**Background**

Sheet-metal job shops with one flat-bed laser cutter lose cutting time while two people load each sheet by crane. They need a swing-arm sheet loader with two exchange carts. One cart serves the cutter while a forklift fills the other.

**Goals**

- Carry single sheets up to 500 kg and 3,000 × 1,500 mm, in mild and austenitic stainless steel. Oily sheets cling, and two must never travel together.
- Move a sheet from pack to cutter table within 60 s.
- Lay it within 5 mm of its taught place, the same way round as in the pack.
- Carry a 2,000 kg pack on each cart, and exchange the carts within 60 s.
- Grip with at least twice the sheet's weight, and hold it for five minutes if any supply fails.
- Work two shifts, with up to 150 sheets a day.

**Constraints**

- The cutter's table is 900 mm high. Its centre lies 4.85 m from the centre of the pack being unloaded.
- Everything standing on the floor fits in 9 × 5 m, under a 4 m ceiling. The machine with a sheet and empty carts weighs at most 5 t.
- Supply is 400 V three-phase, 6.8 kW, and 6 bar air.
- Cutting dust settles on everything.
- It works inside the buyer's fence. The fence's gate and stop buttons must stop it, to EN ISO 13849-1, performance level d.
- Volume is 60 machines a year, at a works cost of 35,000 euros each.
- The maker is a medium-sized machine builder. It has turning, milling, grinding, sheet and plate cutting, bending, welding and painting. Its usual suppliers cover castings, forgings, gears, heat treatment, plastics, springs, drives and controls.

## Design

## What the 4.85 m asks for

A 120° swing across 4.85 m needs a radius of 4.85 / (2 sin 60°) = 2.8 m. I budget 500 kg for the sheet, 280 kg for cup frame and tip, 450 kg for the arm and 350 kg for the carriage.

- **Lift:** 1,580 kg, about 16 kN.
- **Moment at the swing axis:** 780 kg at 2.8 m plus the arm at about 1.5 m, 28 kN m.
- **Swing inertia:** about 7,400 kg m². The sheet doesn't turn, so it counts as a point mass.

## Five choices that fix the layout

| Question | Taken | Weighed | Why it loses |
|---|---|---|---|
| Grip | Vacuum cups | Magnets | They don't hold austenitic stainless steel |
| Swing | 120° | 180° with a 2.43 m arm | The squaring linkage would meet a dead point |
| Keeping the sheet square | Tie rod | Servo at the tip | Another motor, brake and drive to buy, and mass at 2.8 m |
| Lift | Two roller chains | One ball screw | One load path, and a long precision part |
| Carts | Tall one rolls over the low one | Two tracks, or three places in line | About 6.4 m wide, or 10 m long |

The tie rod, the chains and the single track also serve the cost aim.

## Lifting 16 kN beside a dusty cutter

The column is a welded box with 12 mm sides and two 140 × 140 × 6 posts inside. Each post carries a 26 mm pad. The pads are milled after welding, so that both rails lie parallel in one plane.

The swing axis stands 0.42 m in front of the chains, which raises the moment to about 34 kN m (28 + 12.1 kN × 0.42 m, and 1 for the carriage itself). Block rows 785 mm apart turn this into 43 kN a row, on size 45 roller blocks rated 92 kN each. Pleated covers keep dust off.

A 3 kW braked servo drives a 192:1 gearbox. Its 1,450 N m on a 61 mm sprocket radius gives 23.7 kN. Each chain normally carries 8 kN. A 16B chain breaks at 60 kN or more, so one can hold everything.

The stroke is 1,190 mm and puts the cups' lips between 441 and 1,631 mm. The low deck is at 461 mm and the tall one at 956 mm.

## A swing that stops softly

The arm's hub is keyed to a 120 mm pin, which turns in two taper roller bearings. Their middles lie about 0.59 m apart, so each takes 47 kN sideways. This bends the pin to about 36 MPa at the hub's upper land (47 kN × 0.126 m on 164 cm³).

The 2 kW servo works through 100:1 and a 20/84-tooth pair: 6.37 N m × 420 × 0.9 = 2,400 N m. At that torque the arm stops from 30°/s in 24°, and two slow-down switches stand 26° before each end. Gear and reducer play come to 1.8 mm each way at the tip.

The arm is a box of 8 mm plate, 240 × 535 mm. Even at the hand hole near its root it sees only about 19 MPa (24 kN m on 1,280 cm³).

The tie rod's cranks are 619 mm long. The rod stands 350 mm from the arm's line at the cart end and 267 mm at the cutter end, so it never nears its dead point.

## Taking one sheet, not two

A 200 mm cup at 0.6 bar holds 1,880 N. Six would grip with twice the weight. I use fifteen, in five rows of three, so that thin sheets are held out to their edges. Sprung stems give 25 mm for an uneven pack.

Two air cylinders raise the end row 77 mm to peel the sheet, while nozzles blow at its edge. Their pull of 2 × 1,680 N on a 0.12 m lever gives 400 N m at the start, where the lever is shortest. A double-sheet sensor checks the result.

A reservoir and check valves hold the vacuum. Release needs two valves energised together.

## Two carts on one track

The low cart is 1,820 mm wide and passes between the tall cart's legs with 20 mm on each side. Flanged wheels guide each cart on the left rail. Plain wheels on the right forgive errors of gauge.

Under a 2,000 kg pack each of the low cart's side tubes sees about 100 MPa (9.8 kN spread over 3.0 m, between axles 3.14 m apart, on 40 cm³). Its wheels stand inboard of these tubes, so the 8 mm corner pads bend. They would see about 150 MPa if the side tubes alone held them (5.7 kN × 60 mm on 2.24 cm³). Two equal 0.75 kW braked gearmotors pull the carts by chain, with 3.1 kN at 167 mm/s.

## Materials and processes at 60 a year

Castings would need patterns for shapes that cut plate and hollow section already give, so weldments serve the cost aim.

| Pieces | Material | Process, and what it asks |
|---|---|---|
| Column walls, arm, carriage | Mainly S355 | Laser or plasma, then welded; stock on seats that are machined afterwards |
| Cup frame, track and its packs, carts, prop | Mainly S235 | Sawn hollow section and cut plate; straight pieces |
| Swing pin, lift shaft | 42CrMo4 | Turned and keyed; bearing seats ground |
| Bearing housings | C45 | Turned from hollow bar; spigots locate them |
| Swing wheel, pinion | C45, 42CrMo4 | Hobbed and induction-hardened, for two shifts |
| Cart wheels | C45 | Turned; treads induction-hardened |
| Cup stems, bushes | Stainless 304, brass | Turned and threaded |
| Hood, gear guard, cabinet case | DC01 | Laser-cut; bent or rolled where shaped |

Lift rails, bearings, chains, motors, gearboxes, cups, cylinders, valves and electrics are bought.

## Hoses through the pin

A hanging energy tube joins column and carriage. Vacuum, air and signal lines then drop through the pin's 50 mm bore, and twist over the 600 mm between a clip above the pin and its side port. They leave by a lined port, run inside the arm and pass down through the swivel. The cart leads, the mains lead and the air hose lie on the floor, where a forklift can crush them, so they need a steel duct that it can drive over. This need is still missed: the duct's thickness has to be worked out from the forklift's wheel load, and its run from where the buyer's mains and air come in.

## Building and reaching it

1. Weld and machine the column, then anchor it. Fit rails, blocks, gearbox and lift shaft.
2. Bolt on the carriage, hang it on the chains and fit the swing bearings' housings.
3. Sling the arm between the housings, drop the pin in, peel the preload shim and clamp from below.
4. Fit the swing drive, swivel, tie rod and cup frame.
5. Add covers, carriage prop and cabinet, then the track on its packs, with its chains, and the carts.

A 340 mm window in the column's back reaches the chain anchors while the carriage is raised. It then hangs on the very nuts being turned, so a steel prop first takes carriage, arm and cup frame, 1,080 kg without a sheet. It is a 60 × 60 × 4 mm tube, 2,147 mm long, which would buckle only at about 190 kN. It stands in a rim on the base plate, under the carriage's lower shelf, and the carriage is lowered onto it until the chains go slack. Otherwise it is screwed to the column's left wall, whose outer weld to the base plate leaves an 80 mm gap for its foot. Grease nipples serve guide blocks, swing bearings and gear mesh.

## Check against the brief

| Target | Verdict |
|---|---|
| 500 kg, 3,000 × 1,500 mm, both steels | Met on the sums above; the cup frame's spines see about 30 MPa (1.1 kN m on 38 cm³ each), where S355 yields at 355 |
| Never two sheets | To be tested on oily packs of both steels |
| Pack to table in 60 s | Met by reckoning: three full lift strokes 36 s, swing 6 s, grip and peel 5 s, so 47 s |
| Within 5 mm, same way round | Missed from the tall cart as drawn: it lacks the locating pins that place the pack on the low one, and must get them too; the rest is to be tested, and drive play takes 1.8 mm |
| 2,000 kg packs | Met at rest: side tubes about 100 MPa, corner pads 150 MPa at most, track runners about 90 MPa, all of S235 with its 235 MPa yield; a forklift's hard set-down is to be tested |
| Exchange in 60 s | Met if the last 300 mm are run above 9 mm/s; the longest travel is 4,350 mm |
| Grip twice the weight | Met: 28.2 kN on 4.9 kN, 5.7 times |
| Hold for five minutes | To be tested; leakage decides |
| Two shifts, 150 sheets a day | Pace met: 150 round trips of twice 47 s take 3.9 h; the life of rail blocks, chains and gears has to be worked out, then tested |
| 4.85 m centres, 900 mm table | Met: 2 × 2.8 m × sin 60° = 4.85 m, and the cups' lips reach from 441 to 1,631 mm |
| 9 × 5 m floor, 4 m ceiling | Met: 8.1 × 4.2 m, and 3.45 m high on its grout |
| 5 t | Not shown yet: the budget is 3.8 t with a 3 mm sheet, but adding up the pieces and the track's packs gives nearer 4.4 t, or 4.8 t with a 500 kg sheet, which leaves 0.2 t for the floor duct; the duct's weight has to be worked out, and the machine weighed |
| 400 V, 6.8 kW, 6 bar | Met: motors 6.5 kW by rating, controls 0.24 kW; the lift uses only 1.6 of its 3 kW (16 kN × 0.1 m/s), which leaves room for losses; ejector and peel cylinders are rated at 6 bar |
| Dust | Covers and door filters fitted; to be tested |
| Fence, performance level d | Two-channel inputs and two contactors in series provided; level to be validated |
| 35,000 euros | Not costed; the parts list has to be priced before release; weldments, chains, tie rod and single track serve it |

These weak spots stay open until each is settled as it says, the first until the brake's stopping angle is known:

- The swing buffers take 100 J each, which is creep speed. Full speed carries about 1,000 J, so the slow-down switches and the brake must work. With a single slow-down switch at each end, one failure could let the arm in at full speed. So each end has two, each on a channel of its own. This takes 21 inputs of the safety relay, one more than a relay with 20 has, so I use one with 24. At the start of each shift the controller drives the swing motor against its closed brake with the rated 6.37 N m, and doesn't let the machine run if the brake slips. What is missing is the brake's stopping angle, which has to be worked out against the 26° from its braking torque and its delay.
- Two degrees of braking margin at rated torque is thin if the arm comes out heavy. The reserve is the reducer's: its 700 N m allow 2,900 N m at the arm (700 × 84/20), which stops it in 20°. The finished arm has to be weighed before the braking ramp is set.
- The carts' 20 mm gap and their uncovered drives rely on the fence. But a forklift fills one cart while the machine runs, so the buyer must still tell me how the fence shuts off that loading place whenever the carts move.
- In mid-swing the cup frame reaches about 1.1 m past the track's near end, so the fence must stand beyond that, which the buyer has yet to confirm.
- At their lowest the cups' lips stand only 20 mm below the low deck, and the lift's limit switch trips about 10 mm sooner, so the track must stand as high as the column on its grout. Each of its eight feet comes with slotted steel packs of 1, 2, 2, 5, 10 and 15 mm, which make up any whole height to the grout's 35 mm, and with a stud long enough for them.

To the buyer: the model that follows doesn't yet have the floor duct or the tall cart's locating pins, and it shows neither the grout nor the track's loose packs, so the anchor studs of column and track must stand 35 mm further out of the floor than drawn. I won't release it for building until the tall cart has these pins, the parts list is priced and the brake's stopping angle is known. The duct must be down before the machine is first switched on.

design.py (build123d, millimetres) builds the pieces and their assembly, and ends with product, the parts list, where each made piece names the folder of its shop programs. Its other words: bodies: what moves as one, the first standing still; joins: how the copies of a body hold; joints: a tree, each at 0 in the pose drawn; after: joints that move first; holds_by: the pair that keeps a setting, or hand, or load; lifts_off: kept on by its weight, or free to be pulled out; stops: copies that meet at the end of a range; loops: pins that close a linkage; couples: gears, screws, belts and cables; springs: their two ends; cables: drawn only; order: each copy with the way it comes from, and how far; show: about six seconds of the product at work; stands: false if it is held, hung or bolted down; mounted: what a wall, door or bench holds; comes_out: pulls right out; slings: cloth or cord fast to two bodies; carries: the load of its use; yearly: how many are made in a year; spec: the ratings, loads, sizes and flows of such a product; drives: what moves each axis; tools: tool points with their payload; unit: two parts of one bought reducer or screw. Part 1 of 6:

FILE: design.py
"""Swing-arm vacuum sheet loader, 500 kg, with two exchange carts."""

import math
from contextlib import contextmanager

from build123d import *


# Column: it stands on the origin and faces -y
BASE, BASE_T = 1180, 35
ANCHORS = [(i * x, j * y) for x, y in ((520, 520), (150, 480), (480, 150)) for i in (-1, 1) for j in (-1, 1)]
JACKS = [(i * 420, j * 420) for i in (-1, 1) for j in (-1, 1)]
COLUMN_W, FRONT, BACK, COLUMN_TOP = 490, -270, 230, 3400
SIDE_T, BACK_T, WEB_T, CAP_T = 12, 10, 10, 6
COLUMN_Y, OUTSIDE, INSIDE = (FRONT + BACK) / 2, COLUMN_W / 2, COLUMN_W / 2 - SIDE_T
CAP_SCREWS_Y, TUBE_CAP_T = (-220, -20, 180), 4
GUSSET_FOOT, GUSSET_H, GUSSET_TOP, GUSSET_T, GUSSET_HOLE = 270, 600, 55, 15, 115
HEADER, SILL_TOP = (60, 40, 4), 615
POST, POST_TOP, WEB_Y, WEB_FOOT = (140, 140, 6), 3095, -6, 600
HATCH_Z, HATCH_T = 790, 8
HATCH_SCREWS = [(i * 158, j * 138) for i in (-1, 1) for j in (-1, 1)]
EJECTOR_Y, REGULATOR_Y, HATCH_PORT, HATCH_LEAD = -60, 40, (60, -60), (115, 85)
OIL_PLUG, COLUMN_BOX, COLUMN_EARTH, COLUMN_STOP = (64, 3006), (110, 1930), (195, 1930), (185, 1300)  # (y, z) on the side walls
MOTOR_GLAND_Y, CABLE_PORT_Z = 160, 1930

# Lift: two size 45 roller rails and two 16B chains, all behind the pleated covers
LIFT_DOWN, LIFT_UP = 915, 275
RAIL_X, RAIL_FOOT, RAIL_PITCH, RAIL_HOLES, RAIL_END, RAIL_H = 163, 890, 52.5, 41, 22.5, 38
RAIL_L = (RAIL_HOLES - 1) * RAIL_PITCH + 2 * RAIL_END
RAIL_SCREWS = [(RAIL_END + k * RAIL_PITCH, 0) for k in range(RAIL_HOLES)]
PAD_INNER, PAD_OUTER, PAD_T, PAD_SHOULDER, RAIL_W = 55, 45, 26, 4, 45  # the pad is welded close to the post's corners
BLOCK_W, BLOCK_H, BLOCK_ROWS = 120, 60, (1890, 2675)
BLOCK_SCREWS = [(i * 40, j * 50) for i in (-1, 1) for j in (-1, 1)]
POST_FACE = WEB_Y - POST[1]
RAIL_Y = POST_FACE - PAD_T
TEETH = 15
CHAIN_16B = dict(pitch=25.4, roller=15.88, inner=17, width=31.6, plate=21, tooth=16.2, tip=133)
CHAIN_12B = dict(pitch=19.05, roller=12.07, inner=11.7, width=19.4, plate=16, tooth=11.1, tip=100)
LIFT_SHAFT_Z, LIFT_SPAN, LIFT_CHAIN_X, LIFT_RATIO = 3200, 86, 30, 192
LIFT_IDLER_Z = LIFT_SHAFT_Z - LIFT_SPAN * CHAIN_16B["pitch"]
SHAFT_PORT, PORT_RING_D, PORT_RING_T, LIFT_HUB, GEARBOX_KEY_X, SHAFT_FILLET = 136, 220, 17, 100, 360, 3
PORT_FACE, PORT_BORE = INSIDE + PORT_RING_T, SHAFT_PORT + 0.05
LIFT_BEARING_X = -PORT_FACE - 5
LIFT_SHAFT_D, GEARBOX_BORE, GEARBOX_INPUT, GEARBOX_DROP, GEARBOX_END = 60, 50, 120, 165, 200
GEARBOX_HALF, GEARBOX_PLUGS = 120, [(y, 165) for y in (145, -80, -112)]
LIFT_JOURNAL, LIFT_BEARING_W = 55.02, 31  # seat of a sealed 22211, ground to m5
IDLER_FOOT_Z, IDLER_FOOT_T = 850, 12
IDLER_SCREWS = [(i * 55, j * 25) for i in (-1, 1) for j in (-1, 1)]
YOKE_Z, YOKE_T, YOKE_TUBE, YOKE_REACH = LIFT_SHAFT_Z - 34.5 * CHAIN_16B["pitch"], 15, (160, 120, 8), 194
YOKE_SCREWS = [(i * x, j * 25) for x in (110, 170) for i in (-1, 1) for j in (-1, 1)]
CHAIN_ENDS, CHAIN_PIN, ANCHOR_W, ANCHOR_HEAD, ANCHOR_L = (29, 39), 8.3, 25, 25, 115  # the chains' end pins lie so many pitches under the shaft
ANCHOR_BAR = (128, 60, 15)
SERVICE_Z, SERVICE_WINDOW, WEB_WINDOW_W, SERVICE_T = 2635, (340, 340), 170, 3  # the anchors' nuts are reached here, with the carriage raised
SERVICE_SCREWS = [(i * 185, j * 185) for i in (-1, 1) for j in (-1, 1)]
BUFFER_H, LIFT_BUFFERS, STOP_T, STOP_FRONT = 30, [(-42, -128), (42, -128)], 25, -170
LIFT_SWITCHES = [(-220, YOKE_Z + z) for z in (-LIFT_DOWN - 70, 0, LIFT_UP + 70)]
SERVO_PLUGS = (-165, -205)  # power and encoder, behind the flange

# Carriage and swing
CARRIAGE_W, CARRIAGE_T, CARRIAGE_Y, CARRIAGE_FOOT, CARRIAGE_TOP = 456, 35, -264, 1795, 2755
SEAT_DEEP, SEAT_L, SEAT_CORNER = 3, 160, 7  # milled seats of the guide blocks
SEAT_EDGES = (BLOCK_W / 2 - RAIL_X + 1, RAIL_X - BLOCK_W / 2)  # the master rail's blocks bear against theirs, the others have play
BLOCK_NIPPLES = [(-205, 2040 + 30 * k) for k in range(4)]  # one for each guide block
SWING_Y, SWING_AT, SWING_RANGE = -485, -26, 120
SHELF_BACK = CARRIAGE_Y - SWING_Y
SHELF_T, UPPER_SHELF_T, LOWER_SHELF, UPPER_SHELF, SPOT_FACE = 25, 40, 1947, 2555, 2
LOBE_T, REDUCER_SPOT = 25, 168  # the upper shelf's lobe is recessed from below for the reducer
PROP, PROP_RIM, PROP_Y, PROP_STOWED_Y, PROP_LIFT = (60, 60, 4), (70, 70, 3), -310, 60, 235  # it holds the carriage's lower shelf, raised by so much
PROP_L, PROP_SCREWS_Z = LOWER_SHELF + PROP_LIFT - BASE_T, (400, 1900)
SHELF_TOP = UPPER_SHELF + UPPER_SHELF_T
LOBE_Z = SHELF_TOP - LOBE_T
LOWER_FACE, UPPER_FACE = LOWER_SHELF + SPOT_FACE, SHELF_TOP - SPOT_FACE  # where the housings' flanges bear
SHELF_FLAT, SHELF_FLAT_AT = 165, -60  # room for the tie rod
CARRIAGE_RIB_X, CARRIAGE_RIB_W, CARRIAGE_RIB_T = 45, 95, 25
RIB_KNEE, RIB_KNEE_Z, RIB_KNEE_T = (100, 85), 2150, 15
HOUSING_D, HOUSING_FLANGE, FLANGE_T = 220, 272, 16
HOUSING_SPOT = HOUSING_FLANGE + 2
PIN_D, TAPER_D, TAPER_T, LOWER_TAPER, UPPER_TAPER = 120, 180, 38, 2010, 2560  # 32024 bearings by their cups' backs
PIN_SLIDE, PIN_PRESS, SPIGOT_D, CUP_SEAT = PIN_D - 0.03, PIN_D + 0.02, 69.9, TAPER_D - 0.05  # ground: g6, m6, a lead for the dowelled wheel, and P7
PIN_FOOT, PIN_HEAD, PIN_PORT = LOWER_TAPER - TAPER_T, UPPER_TAPER + TAPER_T, 2115
SHIM_T, NIPPLE_Z, NIPPLE_AT = 1, 2545, 230
MODULE, WHEEL_TEETH, PINION_TEETH, BACKLASH, WHEEL_Z, WHEEL_T, PINION_T = 5, 84, 20, 0.1, 2628, 50, 58
PINION_AT, SWING_RATIO, REDUCER_L, REDUCER_PILOT = 29.5, 100, 200, 110
PIN_COLLAR, PIN_BORE, WHEEL_BORE, PINION_BORE = 136, 50, 70, 40
GEAR_CENTRES = MODULE * (WHEEL_TEETH + PINION_TEETH) / 2
SHELF_PORT, SWITCH_LEAD, HOSE_CLIP_R, HOSE_CLIP_SCREWS = (130, 200), (195, UPPER_SHELF - 35), 100, [(0, -32), (0, 32)]
# Under the wheel a cam passes two slow-down switches, side by side, and then a limit switch toward each end; beyond that a lug meets a buffer, and then steel
CAM_R, SECOND_R, CAM_RADII, CAM_AT, CAM_ARC, CAM_T, SLOW_DOWN, LIMIT = 158, 188, (143, 200), 168, 28, 15, 26, 3
LUG_AT, LUG_ARC, LUG_RADII, LUG_SCREWS_R, SWING_STOP_T, OVERRUN = -12, 20, (140, 222), (158, 188), 30, 3.7
SWING_BUFFER, SWING_BUFFER_R, SWING_BUFFER_GAP, SWING_STOP_BACK = (60, 28, 44), 170, 2, 74
GUARD_R, LOBE_R, GUARD_T, GUARD_H = 224, 82, 2, 160
COVER_W, COVER_DEEP, PLEAT, HEM, HEM_EDGE, HEM_T, HEM_SCREWS = 456, 50, 33, 20, 14, 2, (-190, 0, 190)
HEMS_Z = [SILL_TOP - HEM_EDGE, CARRIAGE_FOOT + HEM / 2, CARRIAGE_TOP - HEM / 2, COLUMN_TOP - HEADER[1] + HEM_EDGE]

# Arm: x runs along it from the swing axis
REACH, ARM_W, ARM_FOOT, ARM_H, ARM_T, ARM_FROM, ARM_TO = 2800, 240, 1988, 535, 8, 150, 3040
ROOT_FOOT, ROOT_H, ROOT_T, HUB_D = 2028, 448, 15, 170
HUB_BORE, HUB_RELIEF, HUB_LAND, HUB_PROUD, HUB_NECK = PIN_D + 0.07, PIN_D + 1, 45, 2, 148
HAND_HOLE_X, HAND_HOLE, HAND_HOLE_SCREWS = 340, (200, 130), [(i * 115, j * 78) for i in (-1, 1) for j in (-1, 1)]
ROOT_R = ARM_W / 2 - ARM_T
ARM_START, ARM_OPEN, DIAPHRAGMS = ARM_FROM + ROOT_T, 2480, (700, 1270, 1840, 2410)
HOOD_FROM, HOOD_RIDGE, HOOD_TO, HOOD_H, HOOD_CHIN, HOOD_T = 2420, 2852, 3050, 605, 160, 2
HOOD_SCREWS = [(2450, 40), (2450, 490), (3010, 40)]
FILTER_X, TIP_BOX_X = 2540, 2960
SEAT_D, SEAT_BORE, SEAT_T, SEAT_RECESS, SEAT_RELIEF, SEAT_RELIEF_D = 420, 180, 40, 3, 5, 305
SWIVEL_BORE, SWIVEL_D, SWIVEL_T = 210, 380, 40
SWIVEL_Z = ARM_FOOT - SEAT_T + SEAT_RECESS - SWIVEL_T

# Parallelogram: the tie rod keeps the cup frame square to the track
CRANK, CRANK_Z, CRANK_T, CRANK_D, PILOT_D, PILOT_SPIGOT = (612, 91), 1880, 25, 390, 270, 140
CRANK_BORE, PILOT_SPOT = PILOT_SPIGOT + 0.1, PILOT_D + 2
ROD_Z, ROD_D, ROD_WALL, ROD_GAP, ROD_NOSE, BALL_W = 1950, 60, 4, 145, 62, 31
BRACKET_Z, BRACKET_T, CARRIAGE_BOX, CHAIN_PORT, CARRIAGE_EARTH = 1995, 25, (345, 150), (305, 150), (455, 125)
SLEEVE_COLLAR = BRACKET_Z - ROD_Z - BALL_W / 2

# Cup frame: x and y from the swivel axis
SPINE, SPINE_X, SPINE_FOOT, SPINE_FROM, SPINE_TO = (80, 120, 3), 290, 1585, -1045, 1520
SPINE_TOP = SPINE_FOOT + SPINE[1]
END_TIES, INNER_TIES, INNER_TIE = (-1000, 1478), (-450, 450), (80, 40, 3)
HUB_PAD_T, HUB_PLATE_T, HUB_TUBE, RIBS, RIB_T, RIB_FOOT, RIB_HEAD = 20, 12, (168, 8), 8, 12, 290, 188
HUB_FOOT = SPINE_TOP + HUB_PAD_T + HUB_PLATE_T
HUB_PORT, HUB_BOLTS_Y = 120, (-145, -50, 50, 145)
BAR, BAR_L, BAR_FOOT, PEEL_BAR_FOOT = (50, 50, 3), 1340, 1527, 1490
ROWS, PEEL_ROW, CUPS_X = (1390, 700, -290, -860), -1390, (-600, 0, 600)
SADDLE_T, CLAMP_PLATE_T, SADDLE_SCREWS = 8, 12, [(i * 48, j * 36) for i in (-1, 1) for j in (-1, 1)]
CUP_D, CUP_Z, CUP_H, STEM_D, STEM_L, BUSH_Z, BUSH_L = 200, 1356, 72, 22, 192, 1484, 107
STEM_BORE, STEM_SHOULDER, CUP_TRAVEL, SLEEVE_TUBE = 10, 25, 25, (38, 3.5)
NOZZLE_WALL, NOZZLE_TOP, NOZZLE_COLLAR, STEADY_X, STEADY_D = 1.5, 50, (22, 16), 30, 8
STEM_Z = CUP_Z + CUP_H - 12
G_HALF, G_HALF_PITCH, PIPE_NUT_H = 20.96, 1.814, 5  # ISO 228 G1/2
SPRING_D, SPRING_WIRE, SPRING_FREE, SPRING_L = 31, 2.5, 60, BUSH_Z - CUP_Z - CUP_H - PIPE_NUT_H
NOZZLE_R, NOZZLE_AT, NOZZLE_D, NOZZLE_LEG, NOZZLE_BEND, NOZZLE_ANGLE, NOZZLE_TIP = 200, -115, 10, 79, 25, 90, 20
MANIFOLD_X, SENSOR_X, TANK_Y, TANK_FEET, TANK_AXIS = 130, -130, 1045, (105, 150), 80
TANK_PORT_X = -40  # the reservoir's line passes beside the second row's middle valve
PEEL_RANGE, PEEL_PIVOT, PEEL_EYE, PEEL_HANGER = 21.1, (-1190, 1625), (-1385, 1745), (-1400, 1605)  # (y, z)
PEEL_POST_W, PEEL_POST_H, PEEL_TIE_D, PEEL_TIE_Z = 60, 150, 25, 1670
PEEL_TIE = (PEEL_ROW + (PEEL_POST_W + PEEL_TIE_D) / 2, PEEL_TIE_Z)
CYLINDER_L, CYLINDER_STROKE, CHEEK_T, LUG_T, TONGUE_W, SPINE_CAP_T = 362, 50, 10, 15, 45, 8
SHEET = (1500, 3000, 3)

# Track and carts: x from the track's middle, which lies under the swivel
BEAM, TIE, GUIDE = (150, 150, 4), (150, 150, 3), (25, 25, 2)
RUNNER = (50, TIE[1], 2.5)  # as deep as the ties, so that its flanges run on in theirs
TRACK_W, TRACK_FROM, TRACK_TO, FOOT_T = 2100, -3790, 3950, 20
TRACK_TOP, TIE_L = FOOT_T + BEAM[1], TRACK_W - 2 * BEAM[0]
TIE_PITCH, DRIVE_TIE = 2370, 3870
TIES = [-3525 + k * TIE_PITCH for k in range(4)]
GUIDE_ENDS = (TIES[0] + 50, TIES[3] - 50)
FOOT_ANCHOR, CART_RAIL, TALL_GAUGE, LOW_GAUGE = 1080, (30, 15), 990, 790
END_PLATES, END_T, END_H, STOP_POSTS, STOP_POST_X, STOP_POST = (-3650, 3810), 10, 165, (-3455, 3515), 740, (60, 30)
CART_BUFFER_Z, CART_SWITCH_Z, LEAD_HOLE, TRACK_BOX_X = 308, 215, (-40, 13), -500
BUMPER_H, BUMPER_T, TENSION_LUG, TENSION_LUG_Y, TENSION_X = 28, 8, (26, 30, 12), 32, 11
CHAIN_REST, REST_Z, REST_X, REST_POST_T = (30, 37), 236, 22, 8
WHEEL_D, WHEEL_FLANGE, WHEEL_W, FORK_W, FORK_T, FORK_TOP, CART_PAD_T = 110, 124, 56, 120, 6, 310, 8
WHEEL_SEAT, WHEEL_BEARING_W = 51.98, 15  # 6205 seats, N7
WHEEL_TREAD = CART_RAIL[0] + 4
AXLE_Z, CART_FOOT = TRACK_TOP + CART_RAIL[1] + WHEEL_D / 2, FORK_TOP + CART_PAD_T
CART_TUBE, JOIST, LEG, SIDE_TIE, DECK_T = (60, 140, 3), (40, 80, 3), (120, 120, 4), (60, 120, 3), 3
LOW_W, LOW_L, LOW_Y, LOW_AXLES, LOW_JOISTS = 1820, 3400, TIES[0] + 98 * CHAIN_12B["pitch"], 1570, (-1130, -565, 0, 565, 1130)
TALL_W, TALL_L, TALL_Y, TALL_FRAME, TALL_JOISTS = 2100, 3050, TIES[0] + 296 * CHAIN_12B["pitch"], 813, (-900, -300, 300, 900)
LOCATORS = [(-828, y, 0) for y in (-1250, -390, 470, 1330)] + [(x, -1612, 90) for x in (-585, 0, 585)]  # x, y and the way of the slot
LOCATOR_SLOT, DOUBLER_T = 70, 8
CART_SHAFT_Z, CART_SHAFT_D, SIDE_CHAIN_X, TALL_SPAN, LOW_SPAN, PILLOW_H = 252, 30, 885, 373, 388, 42.9
TALL_PILLOW_X, LOW_PILLOW_X, TALL_MOTOR_X, LOW_MOTOR_X, MOTOR_BED_T, MOTOR_FOOT_T = 820, 70, 635, -110, 10, 11
GEARMOTOR_SCREWS = [(i * 55, j * 58) for i in (-1, 1) for j in (-1, 1)]
STUB_SHAFT, CROSS_SHAFT_L = (-175, 100), 1790
TOW_TUBE, TOW_REACH, TOW_Z, TOW_FACE, TOW_SCREWS = (100, 60, 4), 115, 260, CHAIN_12B["width"] / 2 + 35, [(-25, 13), (25, 13)]
JAW_T, JAW_FOOT, JAW_L, JAW_H, JAW_FORK, LOW_TOW_Y = 10, 27, 100, 45, 56, 87 * CHAIN_12B["pitch"]
FLAG, FLAG_INSET, RANGER_NOSE, BOX_PAD_T, TRACK_EARTH = (30, 60, 4), 50, 4, 12, (0, -52)

# Keys to DIN 6885: width, height, length, depth in the shaft
PIN_KEY, LIFT_KEY, GEARBOX_KEY, CART_KEY = (32, 18, 200, 11), (18, 11, 90, 7), (14, 9, 160, 5.5), (8, 7, 32, 4)
PIN_KEY_Z = 2320

# Cabinet: x and y on its panel run from the panel's middle, as seen through the door
CABINET_W, CABINET_D, CABINET_H, CABINET_T, CABINET_X, CABINET_Z, DOOR_D = 780, 300, 1450, 2, 60, 1700, 20
CLEAT, CLEAT_ENDS, CLEATS_Z, CLEAT_SCREWS_X = (20, 50), (-315, 220), (1100, 2150), (-180, 180)
JAMB_W, SILL_H, GASKET, GASKET_W, GASKET_H, DOOR_RANGE = 38, 30, (728, 1424), 12, 21, 201
CABINET_Y = BACK + CLEAT[0]
PANEL_T, STANDOFF, BOSS_D, COLLAR_TUBE, DOOR_NOTCH = 3, 18, 20, (89, 3), 5
PANEL_SCREWS = [(i * 320, j * 650) for i in (-1, 1) for j in (-1, 1)]
PANEL_PORT, EARTH_STUD, SHELL_EARTH, DOOR_EARTH = (CABINET_X, CABLE_PORT_Z - CABINET_Z), (150, -600), (-130, -688), (-310, -600)
PANEL_UNITS = {"Lift drive": ((245, 110, 205), [(-240, 460)]), "Swing drive": ((245, 85, 180), [(-110, 460)]), "Cart inverter": ((145, 72, 150), [(30, 410), (140, 410)]),
               "Braking resistor": ((245, 60, 60), [(260, 460)]), "Mains filter": ((200, 70, 85), [(230, -190)])}  # height, width, depth; places
DIN_RAILS_Y, DIN_SCREWS_X = (60, -480), (-285, 285)
TOP_GLANDS, FLOOR_GLANDS, GUARD_SOCKET = [(-285, 80)], [(x, 60) for x in (-260, 200, 235, 270, -100)], (-20, 60)
SCREEN_AT, SCREEN_SCREWS = (0, 50), [(i * 128, j * 98) for i in (-1, 1) for j in (-1, 1)]
ISOLATOR_AT, DOOR_STOP_AT, RESET_AT, PENDANT_AT, MAGNET_T = (100, -250), (0, -170), (-80, -170), (240, -230), 8
DOOR_SCREWS, HINGES_Y = [(377, -500), (377, 500)], (-500, 500)

BOX_L, SMALL_BOX_L, REGULATOR_L, EAR_T = 120, 70, 130, 5  # cased units, each with two screw ears
RIVET_NUT_D = 9  # M6 threads in thin walls

X, Y, Z, NX, NY, NZ = (1, 0, 0), (0, 1, 0), (0, 0, 1), (-1, 0, 0), (0, -1, 0), (0, 0, -1)
BOTH, MIDDLE = (-1, 1), [(0, 0)]
PITCH = {4: 0.7, 5: 0.8, 6: 1, 8: 1.25, 10: 1.5, 12: 1.75, 16: 2, 20: 2.5, 24: 3}
S235, S355, DC01, C45, CRMO = "mild steel S235", "structural steel S355", "steel DC01", "steel C45", "alloy steel 42CrMo4"
DARK, GOLD, PALE, ZINC, BLACK = "#303033 paint", "#d3b283 paint", "#dcdcde paint", "zinc steel", "blackened steel"


def polar(radius, angle, about=(0, 0)):
    return about[0] + radius * math.cos(math.radians(angle)), about[1] + radius * math.sin(math.radians(angle))


def ring(diameter, count, start=0, about=(0, 0)):
    return [polar(diameter / 2, start + 360 * k / count, about) for k in range(count)]


def pitch_radius(chain):
    return chain["pitch"] / 2 / math.sin(math.pi / TEETH)


TIP, PINION = polar(REACH, SWING_AT, (0, SWING_Y)), polar(GEAR_CENTRES, PINION_AT)
GEARBOX_SCREWS, LIFT_COVER_SCREWS, SERVO_SCREWS = ring(178, 8, 22.5), ring(160, 6), ring(145, 4, 45)
HOUSING_SCREWS, HOUSING_CAP_SCREWS, PIN_END_SCREWS = ring(246, 8, 22.5), ring(200, 6), ring(70, 3, 30)
WHEEL_HOLES = ring(104, 10, 18)
WHEEL_DOWELS, WHEEL_SCREWS = WHEEL_HOLES[::5], WHEEL_HOLES[1:5] + WHEEL_HOLES[6:]
REDUCER_PCD, SWIVEL_OUTER, SWIVEL_INNER, SEAT_CLAMPS = 138, ring(350, 16, 11.25), ring(240, 16, 11.25), ring(400, 8)
TOW_PINS = [(i * CHAIN_12B["pitch"], CART_SHAFT_Z + pitch_radius(CHAIN_12B) - TOW_Z) for i in BOTH]
GUARD_SCREWS = [((-GUARD_R, 150), 180), (polar(GUARD_R, 225), 225), (polar(GUARD_R, 340), 340), (polar(LOBE_R, 64, PINION), 64)]
TOOLING_HOLES = ring(304, 4, 75)  # a plate is screwed down by these while its seat is faced
HOSE_CLIP = Rot(0, 0, math.degrees(math.atan2(SHELF_PORT[1], SHELF_PORT[0]))) * Pos(HOSE_CLIP_R, 0)
MESH = polar(MODULE * WHEEL_TEETH / 2, PINION_AT)


# ---------------------------------------------------------------- Features

PIECES = {}


def made(material, finish, **more):
    """Enters a piece that the shop makes in the parts list."""
    def enter(make):
        folder = make.__name__.removeprefix("make_")
        PIECES[folder.replace("_", " ").capitalize()] = {"folder": folder, "material": material, "finish": finish, **more}
        return make
    return enter


def bought(name, material, finish, grams, **more):
    """Enters a bought piece in the parts list."""
    def enter(make):
        PIECES[make.__name__.removeprefix("make_").replace("_", " ").capitalize()] = {"bought": name, "material": material, "finish": finish, "grams": grams, **more}
        return make
    return enter


def thread(male, d, start, end, pitch=None):
    return {"male": male, "d": d, "pitch": pitch or PITCH[d], "from": list(start), "to": list(end)}


def axial(male, d, z0, z1, pitch=None, spots=MIDDLE):
    return [thread(male, d, (x, y, z0), (x, y, z1), pitch) for x, y in spots]


def facing(origin, up=Z, along=None):
    return Plane(origin, along or (Y if abs(up[0]) == 1 else Z if up[0] else X), up)


def at(origin, up=Z, along=None):
    return Location(facing(origin, up, along))


def block(x0, x1, y0, y1, z0, z1, mode=Mode.ADD):
    with Locations((x0, y0, z0)):
        Box(x1 - x0, y1 - y0, z1 - z0, align=Align.MIN, mode=mode)


def boss(d, z0, z1, spots=MIDDLE, plane=Plane.XY, mode=Mode.ADD):
    with Locations(*[plane.location * Pos(x, y, (z0 + z1) / 2) for x, y in spots]):
        Cylinder(d / 2, z1 - z0, mode=mode)


def bore(d, z0, z1, spots=MIDDLE, plane=Plane.XY):
    boss(d, z0, z1, spots, plane, Mode.SUBTRACT)


def tapped(d, depth, spots, plane, reamed=False):
    """Blind threads or reamed holes, with the deeper drill and its point."""
    core, floor = (d - 0.2, depth + 0.5) if reamed else (round(d - PITCH[d], 1), depth + 3 * PITCH[d])
    bore(d, -depth, 0, spots, plane)
    bore(core, -floor, 0, spots, plane)
    with Locations(*[plane.location * Pos(x, y, -floor - 0.15 * core) for x, y in spots]):
        Cone(0, core / 2, 0.3 * core, mode=Mode.SUBTRACT)


def holes(d, spots=MIDDLE):
    with Locations(*spots):
        Circle(d / 2, mode=Mode.SUBTRACT)


def rectangle(x0, x1, y0, y1, radius=0, mode=Mode.ADD):
    with Locations(((x0 + x1) / 2, (y0 + y1) / 2)):
        if radius:
            RectangleRounded(x1 - x0, y1 - y0, radius, mode=mode)
        else:
            Rectangle(x1 - x0, y1 - y0, mode=mode)


def outline(*corners, radius=0, mode=Mode.ADD):
    face = Face(Wire.make_polygon(corners))
    add(face.fillet_2d(radius, face.vertices()) if radius else face, mode=mode)


def sector(inner, outer, start, end):
    """Part of a ring, between two angles."""
    arcs = [Edge.make_three_point_arc(*[polar(r, a) for a in (start, (start + end) / 2, end)]) for r in (inner, outer)]
    add(Face(Wire.combine(arcs + [Edge.make_line(polar(inner, a), polar(outer, a)) for a in (start, end)], 1e-5)[0]))


def hexagon(flats, z0, z1, mode=Mode.ADD):
    with BuildSketch(Plane.XY.offset(z0)) as section:
        RegularPolygon(flats / 2, 6, major_radius=False)
    extrude(section.sketch, amount=z1 - z0, mode=mode)


def turned(*profile):
    """Revolves corners (diameter, z) about z; a third number chamfers that corner."""
    corners, points = [Vector(p[0] / 2, p[1]) for p in profile], []
    for k, corner in enumerate(corners):
        sides = (corners[k - 1], corners[(k + 1) % len(corners)])
        points += [corner + (side - corner).normalized() * profile[k][2] for side in sides] if len(profile[k]) > 2 else [corner]
    with BuildSketch(Plane.XZ) as section:
        outline(*points)
    revolve(section.sketch, Axis.Z)


def keyway(key, shaft_d, places):
    width, height, length, deep = key
    with BuildSketch(Plane.YZ.offset(shaft_d / 2 - deep)) as slots:
        with Locations(*[(0, z) for z in places]):
            SlotOverall(length, width, rotation=90)
    extrude(slots.sketch, amount=height, mode=Mode.SUBTRACT)


def key_top(key, shaft_d):
    return shaft_d / 2 + key[1] - key[3] + 0.3


def hub_keyway(key, shaft_d, z0, z1):
    block(0, key_top(key, shaft_d), -key[0] / 2, key[0] / 2, z0, z1, Mode.SUBTRACT)


def box_tube(section, length, mitred=False):
    """Hollow section along z from 0; a mitred one is longest on its +x side."""
    w, h, wall = section
    with BuildPart() as tube:
        with BuildSketch():
            RectangleRounded(w, h, 2 * wall)
            RectangleRounded(w - 2 * wall, h - 2 * wall, wall, mode=Mode.SUBTRACT)
        extrude(amount=length)
        if mitred:
            split(bisect_by=Plane((w / 2, 0, 0), z_dir=(1, 0, 1)))
            split(bisect_by=Plane((w / 2, 0, length), z_dir=(1, 0, -1)))
    return tube.part


def disc(d, height, hole=0, bolt_hole=0, bolts=()):
    with BuildPart() as piece:
        with BuildSketch():
            Circle(d / 2)
            if hole:
                holes(hole)
            if bolts:
                holes(bolt_hole, bolts)
        extrude(amount=height)
    return piece.part


def round_tube(section, length):
    return disc(section[0], length, section[0] - 2 * section[1])


def plate(w, h, t, *patterns, radius=0):
    """A plate about its middle, with patterns of (diameter, places)."""
    with BuildPart() as piece:
        with BuildSketch():
            rectangle(-w / 2, w / 2, -h / 2, h / 2, radius)
            for d, spots in patterns:
                holes(d, spots)
        extrude(amount=t)
    return piece.part


def bent_line(corners, radius):
    """The middle line of bent sheet: straights (start, end) and bends (start, middle, end)."""
    corners = [Vector(c) for c in corners]
    line, start = [], corners[0]
    for before, corner, after in zip(corners, corners[1:], corners[2:]):
        a, b = (before - corner).normalized(), (after - corner).normalized()
        half = math.radians(a.get_angle(b)) / 2
        leg = radius / math.tan(half)
        line += [(start, corner + a * leg), (corner + a * leg, corner + (a + b).normalized() * (radius / math.sin(half) - radius), corner + b * leg)]
        start = corner + b * leg
    return line + [(start, corners[-1])]


def sheet_section(line, t):
    """The section of sheet of thickness t on that middle line."""
    left = {k: Vector(Z).cross(run[1] - run[0]).normalized() for k, run in enumerate(line) if len(run) == 2}
    edges = [Edge.make_line(p + left[k] * t / 2, p - left[k] * t / 2) for p, k in ((line[0][0], 0), (line[-1][1], len(line) - 1))]
    for side in (-t / 2, t / 2):
        for k, run in enumerate(line):
            ways = (left[k], left[k]) if k in left else (left[k - 1], Vector(Z).cross(run[2] - run[0]).normalized(), left[k + 1])
            points = [p + way * side for p, way in zip(run, ways)]
            edges.append(Edge.make_line(*points) if k in left else Edge.make_three_point_arc(*points))
    return Face(Wire.combine(edges, 1e-5)[0])


def gear_section(teeth):
    """Involute spur teeth, 20 degrees, with a tooth on +x."""
    pitch, angle = MODULE * teeth / 2, math.radians(20)
    base, root, tip = pitch * math.cos(angle), pitch - 1.25 * MODULE, pitch + MODULE
    start = max(base, root)

    def half(r):
        lean = math.acos(base / r)
        return math.degrees((math.pi * MODULE / 2 - BACKLASH) / (2 * pitch) + math.tan(angle) - angle - math.tan(lean) + lean)

    def undercut(run):
        """The curve that the hob's rounded corner leaves at the root."""
        corner = math.pi * MODULE / 4 - 1.25 * MODULE * math.tan(angle) + BACKLASH / 2 - (1 - run / 13) ** 3
        return math.hypot(root, run), 180 / teeth - math.degrees(math.atan(run / root) - (run - corner) / pitch)

    foot = undercut(0)[1] if start > root else half(start)
    radii, edges = [start + (tip - start) * (k / 4) ** 1.5 for k in range(5)], []
    for a in (360 * k / teeth for k in range(teeth)):
        for side in BOTH:
            edges.append(Edge.make_spline([Vector(polar(r, a + side * half(r))) for r in radii]))
            if start > root:
                edges.append(Edge.make_spline([Vector(polar(r, a + side * b)) for r, b in (*map(undercut, (0, 4, 8, 12)), (start, half(start)))]))
        edges.append(Edge.make_three_point_arc(*[polar(tip, a + b) for b in (-half(tip), 0, half(tip))]))
        edges.append(Edge.make_three_point_arc(*[polar(root, a + b) for b in (foot, 180 / teeth, 360 / teeth - foot)]))
    return Face(Wire.combine(edges, 1e-5)[0])


def ears(length, about=(0, 0), angle=0):
    """Where the two screws of a cased unit of that length go."""
    return ring(length + 20, 2, angle, about)


# ---------------------------------------------------------------- Column

@made(S235, DARK)
def make_base_plate():
    with BuildPart() as base:
        with BuildSketch():
            RectangleRounded(BASE, BASE, 15)
            rectangle(-190, 190, 45, 215, 30, Mode.SUBTRACT)  # grout opening
            holes(25, ANCHORS)
            holes(20, JACKS)
        extrude(amount=BASE_T)
    return base.part


@made(S235, DARK)
def make_gusset():
    with BuildPart() as gusset:
        with BuildSketch():
            outline((20, 0), (GUSSET_FOOT, 0), (GUSSET_FOOT, 25), (GUSSET_TOP, GUSSET_H), (0, GUSSET_H), (0, 20))
            holes(GUSSET_HOLE, [(140, 125)])
        extrude(amount=GUSSET_T)
    return gusset.part


def column_side(*patterns):
    with BuildPart() as side:
        with BuildSketch():
            rectangle(FRONT, BACK, BASE_T, COLUMN_TOP)
            holes(PORT_RING_D + 0.4, [(0, LIFT_SHAFT_Z)])
            for d, spots in patterns:
                holes(d, spots)
        extrude(amount=SIDE_T)
        tapped(6, 14, [(y, -SIDE_T / 2) for y in CAP_SCREWS_Y], facing((0, COLUMN_TOP, 0), Y))
    return side.part


@made(S355, DARK)
def make_left_wall():
    return column_side((50, [OIL_PLUG]), (12, [(PROP_STOWED_Y, z) for z in PROP_SCREWS_Z]))


@made(S355, DARK, threads=axial(False, 18, 0, SIDE_T, 1, LIFT_SWITCHES))
def make_right_wall():
    return column_side((18, LIFT_SWITCHES), (60, [COLUMN_BOX]), (22, [COLUMN_STOP]), (8, [COLUMN_EARTH]),
                       (6, ears(BOX_L, COLUMN_BOX, 90) + ears(SMALL_BOX_L, COLUMN_STOP, 90)), (20, [(MOTOR_GLAND_Y, LIFT_SHAFT_Z - GEARBOX_DROP + z) for z in SERVO_PLUGS]))


@made(S355, DARK)
def make_gearbox_seat():  # welded into the right wall, then faced and bored in line with the bearing seat
    return disc(PORT_RING_D, PORT_RING_T, PORT_BORE, 13.5, GEARBOX_SCREWS)


@made(S355, DARK)
def make_bearing_seat():
    return disc(PORT_RING_D, PORT_RING_T, PORT_BORE, 8, LIFT_COVER_SCREWS)


@made(S355, DARK)
def make_back_wall():
    with BuildPart() as wall:
        with BuildSketch():
            rectangle(-INSIDE, INSIDE, BASE_T, COLUMN_TOP)
            rectangle(-140, 140, HATCH_Z - 120, HATCH_Z + 120, 30, Mode.SUBTRACT)
            with Locations((0, SERVICE_Z)):
                RectangleRounded(*SERVICE_WINDOW, 20, mode=Mode.SUBTRACT)
            holes(6, [(x, HATCH_Z + z) for x, z in HATCH_SCREWS] + [(x, SERVICE_Z + z) for x, z in SERVICE_SCREWS])
            holes(83, [(0, CABLE_PORT_Z)])
        extrude(amount=BACK_T)
    return wall.part


@made(S235, DARK)
def make_column_web():  # closes the box behind the rail posts
    with BuildPart() as web:
        with BuildSketch():
            rectangle(-INSIDE, INSIDE, WEB_FOOT, POST_TOP)
            rectangle(-85, 85, 920, 1105, 15, Mode.SUBTRACT)
            with Locations((0, SERVICE_Z)):
                RectangleRounded(WEB_WINDOW_W, SERVICE_WINDOW[1], 20, mode=Mode.SUBTRACT)
            holes(10, [(x, IDLER_FOOT_Z + z) for x, z in IDLER_SCREWS])
        extrude(amount=WEB_T)
    return web.part


@made(S355, DARK)
def make_rail_post():
    return box_tube(POST, POST_TOP - BASE_T)


@made(S235, DARK)
def make_post_cap():
    return plate(POST[0], POST[1], TUBE_CAP_T, radius=2 * POST[2])


@made(S235, DARK)
def make_rail_pad():  # the rail is pushed against its shoulder and screwed down
    with BuildPart() as pad:
        with BuildSketch():
            rectangle(0, RAIL_L, -PAD_INNER, PAD_OUTER)
            holes(12, RAIL_SCREWS)
        extrude(amount=PAD_T)
        block(0, RAIL_L, -PAD_INNER, -RAIL_W / 2, PAD_T, PAD_T + PAD_SHOULDER)
    return pad.part


@made(S235, DARK)
def make_kick_plate():
    return plate(2 * INSIDE, SILL_TOP - HEADER[1] - BASE_T, BACK_T)


@made(S235, DARK)
def make_header():
    with BuildPart() as header:
        add(box_tube(HEADER, 2 * INSIDE))
        bore(RIVET_NUT_D, -HEADER[2], 0, [(0, x) for x in HEM_SCREWS], facing((-HEADER[0] / 2, HEADER[1] / 2 - HEM_EDGE, INSIDE), NX))
    return header.part


@made(S355, DARK)
def make_stop_plate():  # welded along both posts and the web; the chains pass through its window
    half, chain_y = INSIDE - POST[0], -pitch_radius(CHAIN_16B)
    with BuildPart() as stop:
        with BuildSketch():
            rectangle(-half, half, STOP_FRONT, WEB_Y)
            with Locations((0, chain_y)):
                RectangleRounded(2 * LIFT_CHAIN_X + 56, 44, 8, mode=Mode.SUBTRACT)
            holes(10, LIFT_BUFFERS)
        extrude(amount=STOP_T)
    return stop.part


@made(S235, DARK)
def make_column_cap():
    with BuildPart() as cap:
        with BuildSketch():
            Rectangle(COLUMN_W, BACK - FRONT)
            with Locations(*[(i * OUTSIDE, y - COLUMN_Y) for i in BOTH for y in CAP_SCREWS_Y]):
                SlotCenterToCenter(SIDE_T, 6.6, mode=Mode.SUBTRACT)
        extrude(amount=CAP_T)
    return cap.part


@made(S235, DARK)
def make_hatch():
    return plate(345, 305, HATCH_T, (6.6, HATCH_SCREWS), (6, ears(BOX_L, (-50, EJECTOR_Y)) + ears(REGULATOR_L, (0, REGULATOR_Y))), (20, [HATCH_PORT, HATCH_LEAD]), radius=10)


@made(S235, DARK)
def make_service_cover():
    return plate(SERVICE_WINDOW[0] + 60, SERVICE_WINDOW[1] + 60, SERVICE_T, (6.6, SERVICE_SCREWS), radius=10)


@made(S235, DARK)
def make_hem_strip():
    return plate(COVER_W, HEM, 3, (6.6, [(x, 0) for x in HEM_SCREWS]), radius=2)


@made(S235, DARK)
def make_carriage_prop():  # carries the raised carriage while its chain anchors' nuts are turned
    with BuildPart() as prop:
        add(box_tube(PROP, PROP_L))
        bore(13, -PROP[0], PROP[0], [(0, z - BASE_T) for z in PROP_SCREWS_Z], Plane.YZ)
    return prop.part


@made(S235, DARK)
def make_prop_rim():  # keeps the prop's foot from sliding; low enough to lift the prop over
    return box_tube(PROP_RIM, 20)


# ---------------------------------------------------------------- Lift drive

LIFT_KEYS_X = [i * (LIFT_CHAIN_X + (LIFT_HUB - CHAIN_16B["tooth"]) / 2) for i in BOTH]


@made(CRMO, BLACK)
def make_lift_shaft():
    collar, shoulder, step, end = LIFT_CHAIN_X - CHAIN_16B["tooth"] / 2, LIFT_BEARING_X + LIFT_BEARING_W, PORT_FACE - 5, PORT_FACE + GEARBOX_END - 2
    body, tail = LIFT_SHAFT_D - 0.02, GEARBOX_BORE - 0.02
    with BuildPart() as shaft:
        turned((0, LIFT_BEARING_X), (LIFT_JOURNAL, LIFT_BEARING_X, 1), (LIFT_JOURNAL, shoulder), (body, shoulder, 0.5), (body, -collar), (66, -collar, 0.5), (66, collar, 0.5), (body, collar),
               (body, step, 0.3), (tail, step), (tail, end, 1), (0, end))
        fillet(shaft.edges().filter_by(GeomType.CIRCLE).filter_by_position(Axis.Z, step - 0.1, step + 0.1).sort_by(SortBy.RADIUS)[0], SHAFT_FILLET)
        keyway(LIFT_KEY, LIFT_SHAFT_D, LIFT_KEYS_X)
        keyway(GEARBOX_KEY, GEARBOX_BORE, [GEARBOX_KEY_X])
        tapped(16, 34, MIDDLE, Plane.XY.offset(end))
    return shaft.part


@made(C45, BLACK)
def make_lift_bearing_housing():  # seat of a sealed 22211, H7; the gearbox locates the shaft, and the ring floats here
    seat, mouth = -PORT_FACE - LIFT_BEARING_X + 1, -PORT_FACE - LIFT_BEARING_X - LIFT_BEARING_W - 3
    with BuildPart() as housing:
        turned((100.02, mouth, 1), (SHAFT_PORT, mouth, 1), (SHAFT_PORT, 0), (184, 0, 0.5), (184, 16, 1), (90, 16, 0.5), (90, seat), (100.02, seat))
        bore(9, 0, 16, LIFT_COVER_SCREWS)
    return housing.part


@made(S235, DARK)
def make_lift_bearing_cover():
    return disc(184, 4, 0, 9, LIFT_COVER_SCREWS)


@made(S235, ZINC)
def make_end_washer():
    return disc(68, 8, 17)


@made(S235, DARK)
def make_idler_foot():  # its slots take up the chains' slack
    with BuildPart() as foot:
        with BuildSketch():
            RectangleRounded(160, 110, 5)
            with Locations(*IDLER_SCREWS):
                SlotOverall(25, 11, rotation=90, mode=Mode.SUBTRACT)
        extrude(amount=IDLER_FOOT_T)
    return foot.part


@made(S235, DARK)
def make_idler_lug():
    face = WEB_Y - IDLER_FOOT_T
    with BuildPart() as lug:
        with BuildSketch():
            outline((-45, -210), (face, -210), (face, -85), (32, -30), (32, 32), (-45, 32))
            holes(20.5)
        extrude(amount=20)
    return lug.part


@made(S355, DARK)
def make_yoke_plate():  # its right end trips the lift switches
    with BuildPart() as yoke:
        with BuildSketch():
            RectangleRounded(CARRIAGE_W, 160, 5)
            RectangleRounded(142, 102, 8, mode=Mode.SUBTRACT)
            holes(12, YOKE_SCREWS)
        extrude(amount=YOKE_T)
    return yoke.part


ANCHOR_REACH = -pitch_radius(CHAIN_16B) - CARRIAGE_Y - CARRIAGE_T - YOKE_T
ANCHOR_HOLES = [(i * LIFT_CHAIN_X, 0) for i in BOTH]


@made(S355, DARK)
def make_yoke_tube():  # open at the back, where a spanner reaches the chain anchors' nuts
    with BuildPart() as tube:
        add(box_tube(YOKE_TUBE, YOKE_REACH))
        bore(17.5, -YOKE_TUBE[1], YOKE_TUBE[1], ANCHOR_HOLES, facing((0, 0, ANCHOR_REACH), Y))
    return tube.part


@made(S355, DARK)
def make_anchor_bar():  # stiffens the tube's top, by which the carriage hangs
    return plate(*ANCHOR_BAR, (17.5, ANCHOR_HOLES), radius=5)


# ---------------------------------------------------------------- Carriage and swing

CARRIAGE_SCREWS = [(i * RAIL_X + x, row + z) for i in BOTH for row in BLOCK_ROWS for z, x in BLOCK_SCREWS]


@made(S355, DARK, threads=axial(False, 10, 0, CARRIAGE_T, 1, [(-x, z) for x, z in BLOCK_NIPPLES]))
def make_carriage_plate():
    with BuildPart() as carriage:
        with BuildSketch():
            rectangle(-CARRIAGE_W / 2, CARRIAGE_W / 2, CARRIAGE_FOOT, CARRIAGE_TOP)
            holes(13, CARRIAGE_SCREWS + [(x, YOKE_Z + z) for x, z in YOKE_SCREWS])
            holes(10, [(-x, z) for x, z in BLOCK_NIPPLES])
        extrude(amount=CARRIAGE_T)
        for i, edge in zip(BOTH, SEAT_EDGES):
            with Locations(*[(edge + i * CARRIAGE_W / 4, z, CARRIAGE_T) for z in BLOCK_ROWS]):
                Box(CARRIAGE_W / 2, SEAT_L, 2 * SEAT_DEEP, mode=Mode.SUBTRACT)
            fillet(carriage.edges().filter_by(Axis.Z).filter_by_position(Axis.X, edge - 0.01, edge + 0.01).filter_by_position(Axis.Y, CARRIAGE_FOOT, CARRIAGE_TOP - 1), SEAT_CORNER)
        tapped(16, 28, [(-80, 0), (80, 0)], facing((0, CARRIAGE_TOP, CARRIAGE_T / 2), Y))  # for eye bolts, while the chains are fitted
        tapped(6, 12, [(x, -z) for x in HEM_SCREWS for z in HEMS_Z[1:3]], facing((0, 0, 0), NZ))
    return carriage.part


@made(S355, DARK)
def make_lower_shelf():
    with BuildPart() as shelf:
        with BuildSketch():
            Circle(190)
            outline((-CARRIAGE_W / 2, SHELF_BACK), polar(190, 189), polar(190, -9), (CARRIAGE_W / 2, SHELF_BACK))
            with Locations(Rot(0, 0, SHELF_FLAT_AT)):
                rectangle(SHELF_FLAT, 200, -120, 120, mode=Mode.SUBTRACT)
            holes(HOUSING_D)
            holes(12, HOUSING_SCREWS)
            holes(6.6, TOOLING_HOLES)
        extrude(amount=SHELF_T)
        bore(HOUSING_SPOT, 0, SPOT_FACE)
    return shelf.part


SWING_SWITCHES = [polar(r, CAM_AT + end + i * (CAM_ARC / 2 + lead)) for r, lead in ((CAM_R, LIMIT), (CAM_R, -SLOW_DOWN), (SECOND_R, -SLOW_DOWN)) for i, end in ((1, 0), (-1, -SWING_RANGE))]


@made(S355, DARK)
def make_upper_shelf():
    with BuildPart() as shelf:
        with BuildSketch() as shape:
            Circle(GUARD_R)
            outline((-GUARD_R, 0), (200, 0), (PINION[0] - 10, PINION[1] + 20), (PINION[0] - 10, SHELF_BACK), (-GUARD_R, SHELF_BACK))
            with Locations(PINION):
                Circle(LOBE_R)
            rectangle(-GUARD_R, GUARD_R, SHELF_BACK, GUARD_R + 1, mode=Mode.SUBTRACT)
            fillet(shape.vertices().sort_by_distance(MESH)[0], 10)  # the crease beside the lobe
            holes(HOUSING_D)
            holes(12, HOUSING_SCREWS)
            holes(REDUCER_PILOT, [PINION])
            holes(13, ring(REDUCER_PCD, 4, 45 + SWING_AT, PINION))
            holes(18.5, SWING_SWITCHES)
            holes(6.6, TOOLING_HOLES)
            rectangle(SHELF_PORT[0] - 25, SHELF_PORT[0] + 25, SHELF_PORT[1] - 13, SHELF_BACK + 20, 13, Mode.SUBTRACT)
        extrude(amount=UPPER_SHELF_T)
        bore(HOUSING_SPOT, UPPER_SHELF_T - SPOT_FACE, UPPER_SHELF_T)
        bore(REDUCER_SPOT, 0, UPPER_SHELF_T - LOBE_T, [PINION])
        for spot, way in GUARD_SCREWS:
            tapped(6, 12, MIDDLE, facing((*spot, UPPER_SHELF_T - LOBE_T / 2), (*polar(1, way), 0), Z))
    return shelf.part


@made(S355, DARK)
def make_shelf_gusset():
    with BuildPart() as gusset:
        with BuildSketch():
            outline((0, -15), (0, -120), (25, -120), (280, -12), (280, 0), (15, 0))
        extrude(amount=SIDE_T)
    return gusset.part


@made(S355, DARK)
def make_carriage_rib():  # props the upper shelf, which carries the arm; a switch lead passes through it
    with BuildPart() as rib:
        with BuildSketch() as shape:
            rectangle(0, CARRIAGE_RIB_W, LOWER_SHELF + SHELF_T, UPPER_SHELF)
            chamfer(shape.vertices().group_by(Axis.X)[0], 15)
            holes(20, [(SHELF_BACK - SWITCH_LEAD[0], SWITCH_LEAD[1])])
        extrude(amount=CARRIAGE_RIB_T)
    return rib.part


@made(S355, DARK)
def make_rib_knee():
    with BuildPart() as knee:
        with BuildSketch():
            outline((15, 0), (RIB_KNEE[0], 0), (RIB_KNEE[0], 10), (10, RIB_KNEE[1]), (0, RIB_KNEE[1]), (0, 15))
        extrude(amount=RIB_KNEE_T)
    return knee.part


@made(S355, DARK)
def make_rod_bracket():  # reaches out behind the arm to the tie rod's eye
    x, y = CRANK
    with BuildPart() as bracket:
        with BuildSketch():
            outline((110, SHELF_BACK), (110, 175), (250, 90), (x + 40, y - 40), (x + 40, y + 35), (430, 205), (CARRIAGE_W / 2, 205), (CARRIAGE_W / 2, SHELF_BACK))
            holes(16, [CRANK])
            holes(44, [CHAIN_PORT])
            holes(8, [CARRIAGE_EARTH])
            holes(6, ears(BOX_L, CARRIAGE_BOX))
        extrude(amount=BRACKET_T)
    return bracket.part


BUFFER_SEAT = SWING_BUFFER_GAP + SWING_BUFFER[2]


@made(S355, DARK)
def make_swing_stop():  # at the range's end the lug's face lies on x; the toe beside the buffer is the hard stop
    inner, outer = LUG_RADII
    with BuildPart() as stop:
        with BuildSketch():
            sector(inner + 5, outer, OVERRUN, 26)
            rectangle(0, outer, SWING_STOP_BACK, outer, mode=Mode.SUBTRACT)
            rectangle(0, SWING_BUFFER_R + SWING_BUFFER[0] / 2 + 4, -outer, BUFFER_SEAT, 3, Mode.SUBTRACT)
        extrude(amount=SWING_STOP_T)
        bore(9, BUFFER_SEAT, SWING_STOP_BACK, plane=facing((SWING_BUFFER_R, 0, SWING_STOP_T / 2), Y))
    return stop.part


LUG_SCREWS, CAM_SCREWS = [(r, 0) for r in LUG_SCREWS_R], [polar(CAM_R, i * CAM_ARC / 4) for i in BOTH]
ON_LUG, ON_CAM = Rot(0, 0, LUG_AT - SWING_AT), Rot(0, 0, CAM_AT - SWING_AT)


@made(S355, BLACK)
def make_stop_lug():
    with BuildPart() as lug:
        with BuildSketch():
            sector(*LUG_RADII, -LUG_ARC / 2, LUG_ARC / 2)
            holes(16, LUG_SCREWS)
        extrude(amount=SWING_STOP_T)
    return lug.part


@made(S235, BLACK)
def make_switch_cam():
    with BuildPart() as cam:
        with BuildSketch():
            sector(*CAM_RADII, -CAM_ARC / 2, CAM_ARC / 2)
            holes(10, CAM_SCREWS)
        extrude(amount=CAM_T)
    return cam.part


def swing_housing(seat, length):
    """Flange face on z = 0; the cup of a 32024 bearing (P7) ends at seat, and a 140 x 170 lip seal sits in the far end."""
    with BuildPart() as housing:
        turned((CUP_SEAT, -FLANGE_T, 1), (HOUSING_FLANGE, -FLANGE_T, 1), (HOUSING_FLANGE, 0, 0.5), (HOUSING_D - 0.15, 0), (HOUSING_D - 0.15, length, 1), (170, length, 1), (170, length - 12),
               (164, length - 12), (164, seat), (CUP_SEAT, seat))
        bore(13.5, -FLANGE_T, 0, HOUSING_SCREWS)
        tapped(8, 14, HOUSING_CAP_SCREWS, facing((0, 0, -FLANGE_T), NZ))
    return housing.part


@made(C45, BLACK)
def make_lower_housing():
    return swing_housing(LOWER_TAPER - LOWER_FACE, ROOT_FOOT - 2 - LOWER_FACE)


GREASE_WAY = [(*polar(r, -NIPPLE_AT), UPPER_FACE - NIPPLE_Z) for r in (HOUSING_D / 2, 80)]


@made(C45, BLACK, threads=[thread(False, 10, *GREASE_WAY, 1)])
def make_upper_housing():  # grease enters between seal and bearing, rises through the rollers and leaves by the cap
    with BuildPart() as housing:
        add(swing_housing(UPPER_FACE - UPPER_TAPER, UPPER_FACE - ROOT_FOOT - ROOT_H - 4))
        bore(10, 0, HOUSING_D / 2, plane=facing(GREASE_WAY[1], (*polar(1, -NIPPLE_AT), 0), Z))
    return housing.part

@made(S235, DARK)
def make_lower_cap():
    return disc(224, 8, 10, 9, HOUSING_CAP_SCREWS)


@made(S235, DARK)
def make_upper_cap():  # grease shield round the pin's head
    return disc(224, 8, PIN_COLLAR + 1, 9, HOUSING_CAP_SCREWS)


def spacer(outside, inside, length):
    with BuildPart() as sleeve:
        turned((inside, 0, 0.5), (outside, 0, 0.5), (outside, length, 0.5), (inside, length, 0.5))
    return sleeve.part


@made(C45, BLACK)
def make_lower_spacer():
    return spacer(140, PIN_D + 0.1, ROOT_FOOT - LOWER_TAPER - SHIM_T)


@made(C45, BLACK)
def make_upper_spacer():
    return spacer(140, PIN_D + 0.1, UPPER_TAPER - ROOT_FOOT - ROOT_H)


@made(CRMO, BLACK)
def make_swing_pin():  # hoses and cable come down its bore and leave by the side port
    head, top, port, seat = PIN_HEAD - PIN_FOOT, WHEEL_Z - PIN_FOOT, PIN_PORT - PIN_FOOT, UPPER_TAPER - PIN_FOOT
    with BuildPart() as pin:
        turned((0, 1), (PIN_SLIDE, 1, 2), (PIN_SLIDE, seat - 2), (PIN_PRESS, seat), (PIN_PRESS, head), (PIN_COLLAR, head, 1), (PIN_COLLAR, top, 1), (SPIGOT_D, top),
               (SPIGOT_D, top + 10, 1), (PIN_BORE, top + 10, 2), (PIN_BORE, port - 30), (0, port - 30))
        keyway(PIN_KEY, PIN_D, [PIN_KEY_Z - PIN_FOOT])
        bore(PIN_BORE, 0, PIN_D, plane=facing((0, 0, port), X))
        tapped(16, 28, [(x, -y) for x, y in PIN_END_SCREWS], facing((0, 0, 1), NZ))
        tapped(12, 23, WHEEL_SCREWS, Plane.XY.offset(top))
        tapped(12, 20, WHEEL_DOWELS, Plane.XY.offset(top), reamed=True)
    return pin.part


@made(S355, ZINC)
def make_pin_end_plate():
    return disc(142, 15, 0, 17.5, PIN_END_SCREWS)


@made(C45, BLACK)
def make_swing_wheel():
    with BuildPart() as wheel:
        with BuildSketch():
            add(gear_section(WHEEL_TEETH))
            holes(WHEEL_BORE)
            holes(13, WHEEL_SCREWS)
            holes(12, WHEEL_DOWELS)
            with Locations(ON_LUG):
                holes(16.5, LUG_SCREWS)
                holes(80, ring(260, 6, 30))
            with Locations(ON_CAM):
                holes(11, CAM_SCREWS)
        extrude(amount=WHEEL_T)
    return wheel.part


PINION_KEY = (12, 8, 50, 5)


@made(CRMO, BLACK)
def make_swing_pinion():
    with BuildPart() as pinion:
        with BuildSketch():
            add(gear_section(PINION_TEETH))
            holes(PINION_BORE)
        extrude(amount=PINION_T)
        chamfer([e for e in pinion.edges().filter_by(GeomType.CIRCLE) if 2 * e.radius < PINION_BORE + 1], 1)
        hub_keyway(PINION_KEY, 40, 0, PINION_T)
    return pinion.part


def guard_line():
    """Round the wheel, back through a crease, and round the pinion."""
    wheels = [(Vector(0, 0), GUARD_R + GUARD_T / 2), (Vector(252, 10), -20), (Vector(PINION), LOBE_R + GUARD_T / 2)]
    headings = [-90, *[math.degrees(math.atan2(b.Y - a.Y, b.X - a.X) - math.asin((s - r) / (b - a).length)) for (a, r), (b, s) in zip(wheels, wheels[1:])], 180]
    line, start = [], Vector(-wheels[0][1], SHELF_BACK - 10)
    for (centre, r), a, b in zip(wheels, headings, headings[1:]):
        arc = tuple(centre + Vector(polar(r, heading - 90)) for heading in (a, (a + b) / 2, b))
        line, start = line + [(start, arc[0]), arc], arc[2]
    return line + [(start, start - Vector(3, 0))]


@made(DC01, DARK)
def make_guard_band():
    with BuildPart() as band:
        extrude(sheet_section(guard_line(), GUARD_T), amount=GUARD_H, dir=Z)
        for spot, way in GUARD_SCREWS:
            bore(6.6, -2, 4, plane=facing((*spot, LOBE_T / 2), (*polar(1, way), 0), Z))
    return band.part


@made(DC01, DARK)
def make_guard_lid():
    with BuildPart() as lid:
        with BuildSketch():
            Circle(GUARD_R + GUARD_T)
            outline((-GUARD_R - GUARD_T, 0), (200, 0), (PINION[0] - 5, PINION[1]), (PINION[0] - 5, SHELF_BACK - 1), (-GUARD_R - GUARD_T, SHELF_BACK - 1))
            with Locations(PINION):
                Circle(LOBE_R + GUARD_T)
            rectangle(-GUARD_R, GUARD_R, SHELF_BACK - 1, GUARD_R + 5, mode=Mode.SUBTRACT)
            holes(10.5, [MESH])  # for the gears' grease nipple
            with Locations(HOSE_CLIP):
                holes(6.6, HOSE_CLIP_SCREWS)
        extrude(amount=GUARD_T)
    return lid.part
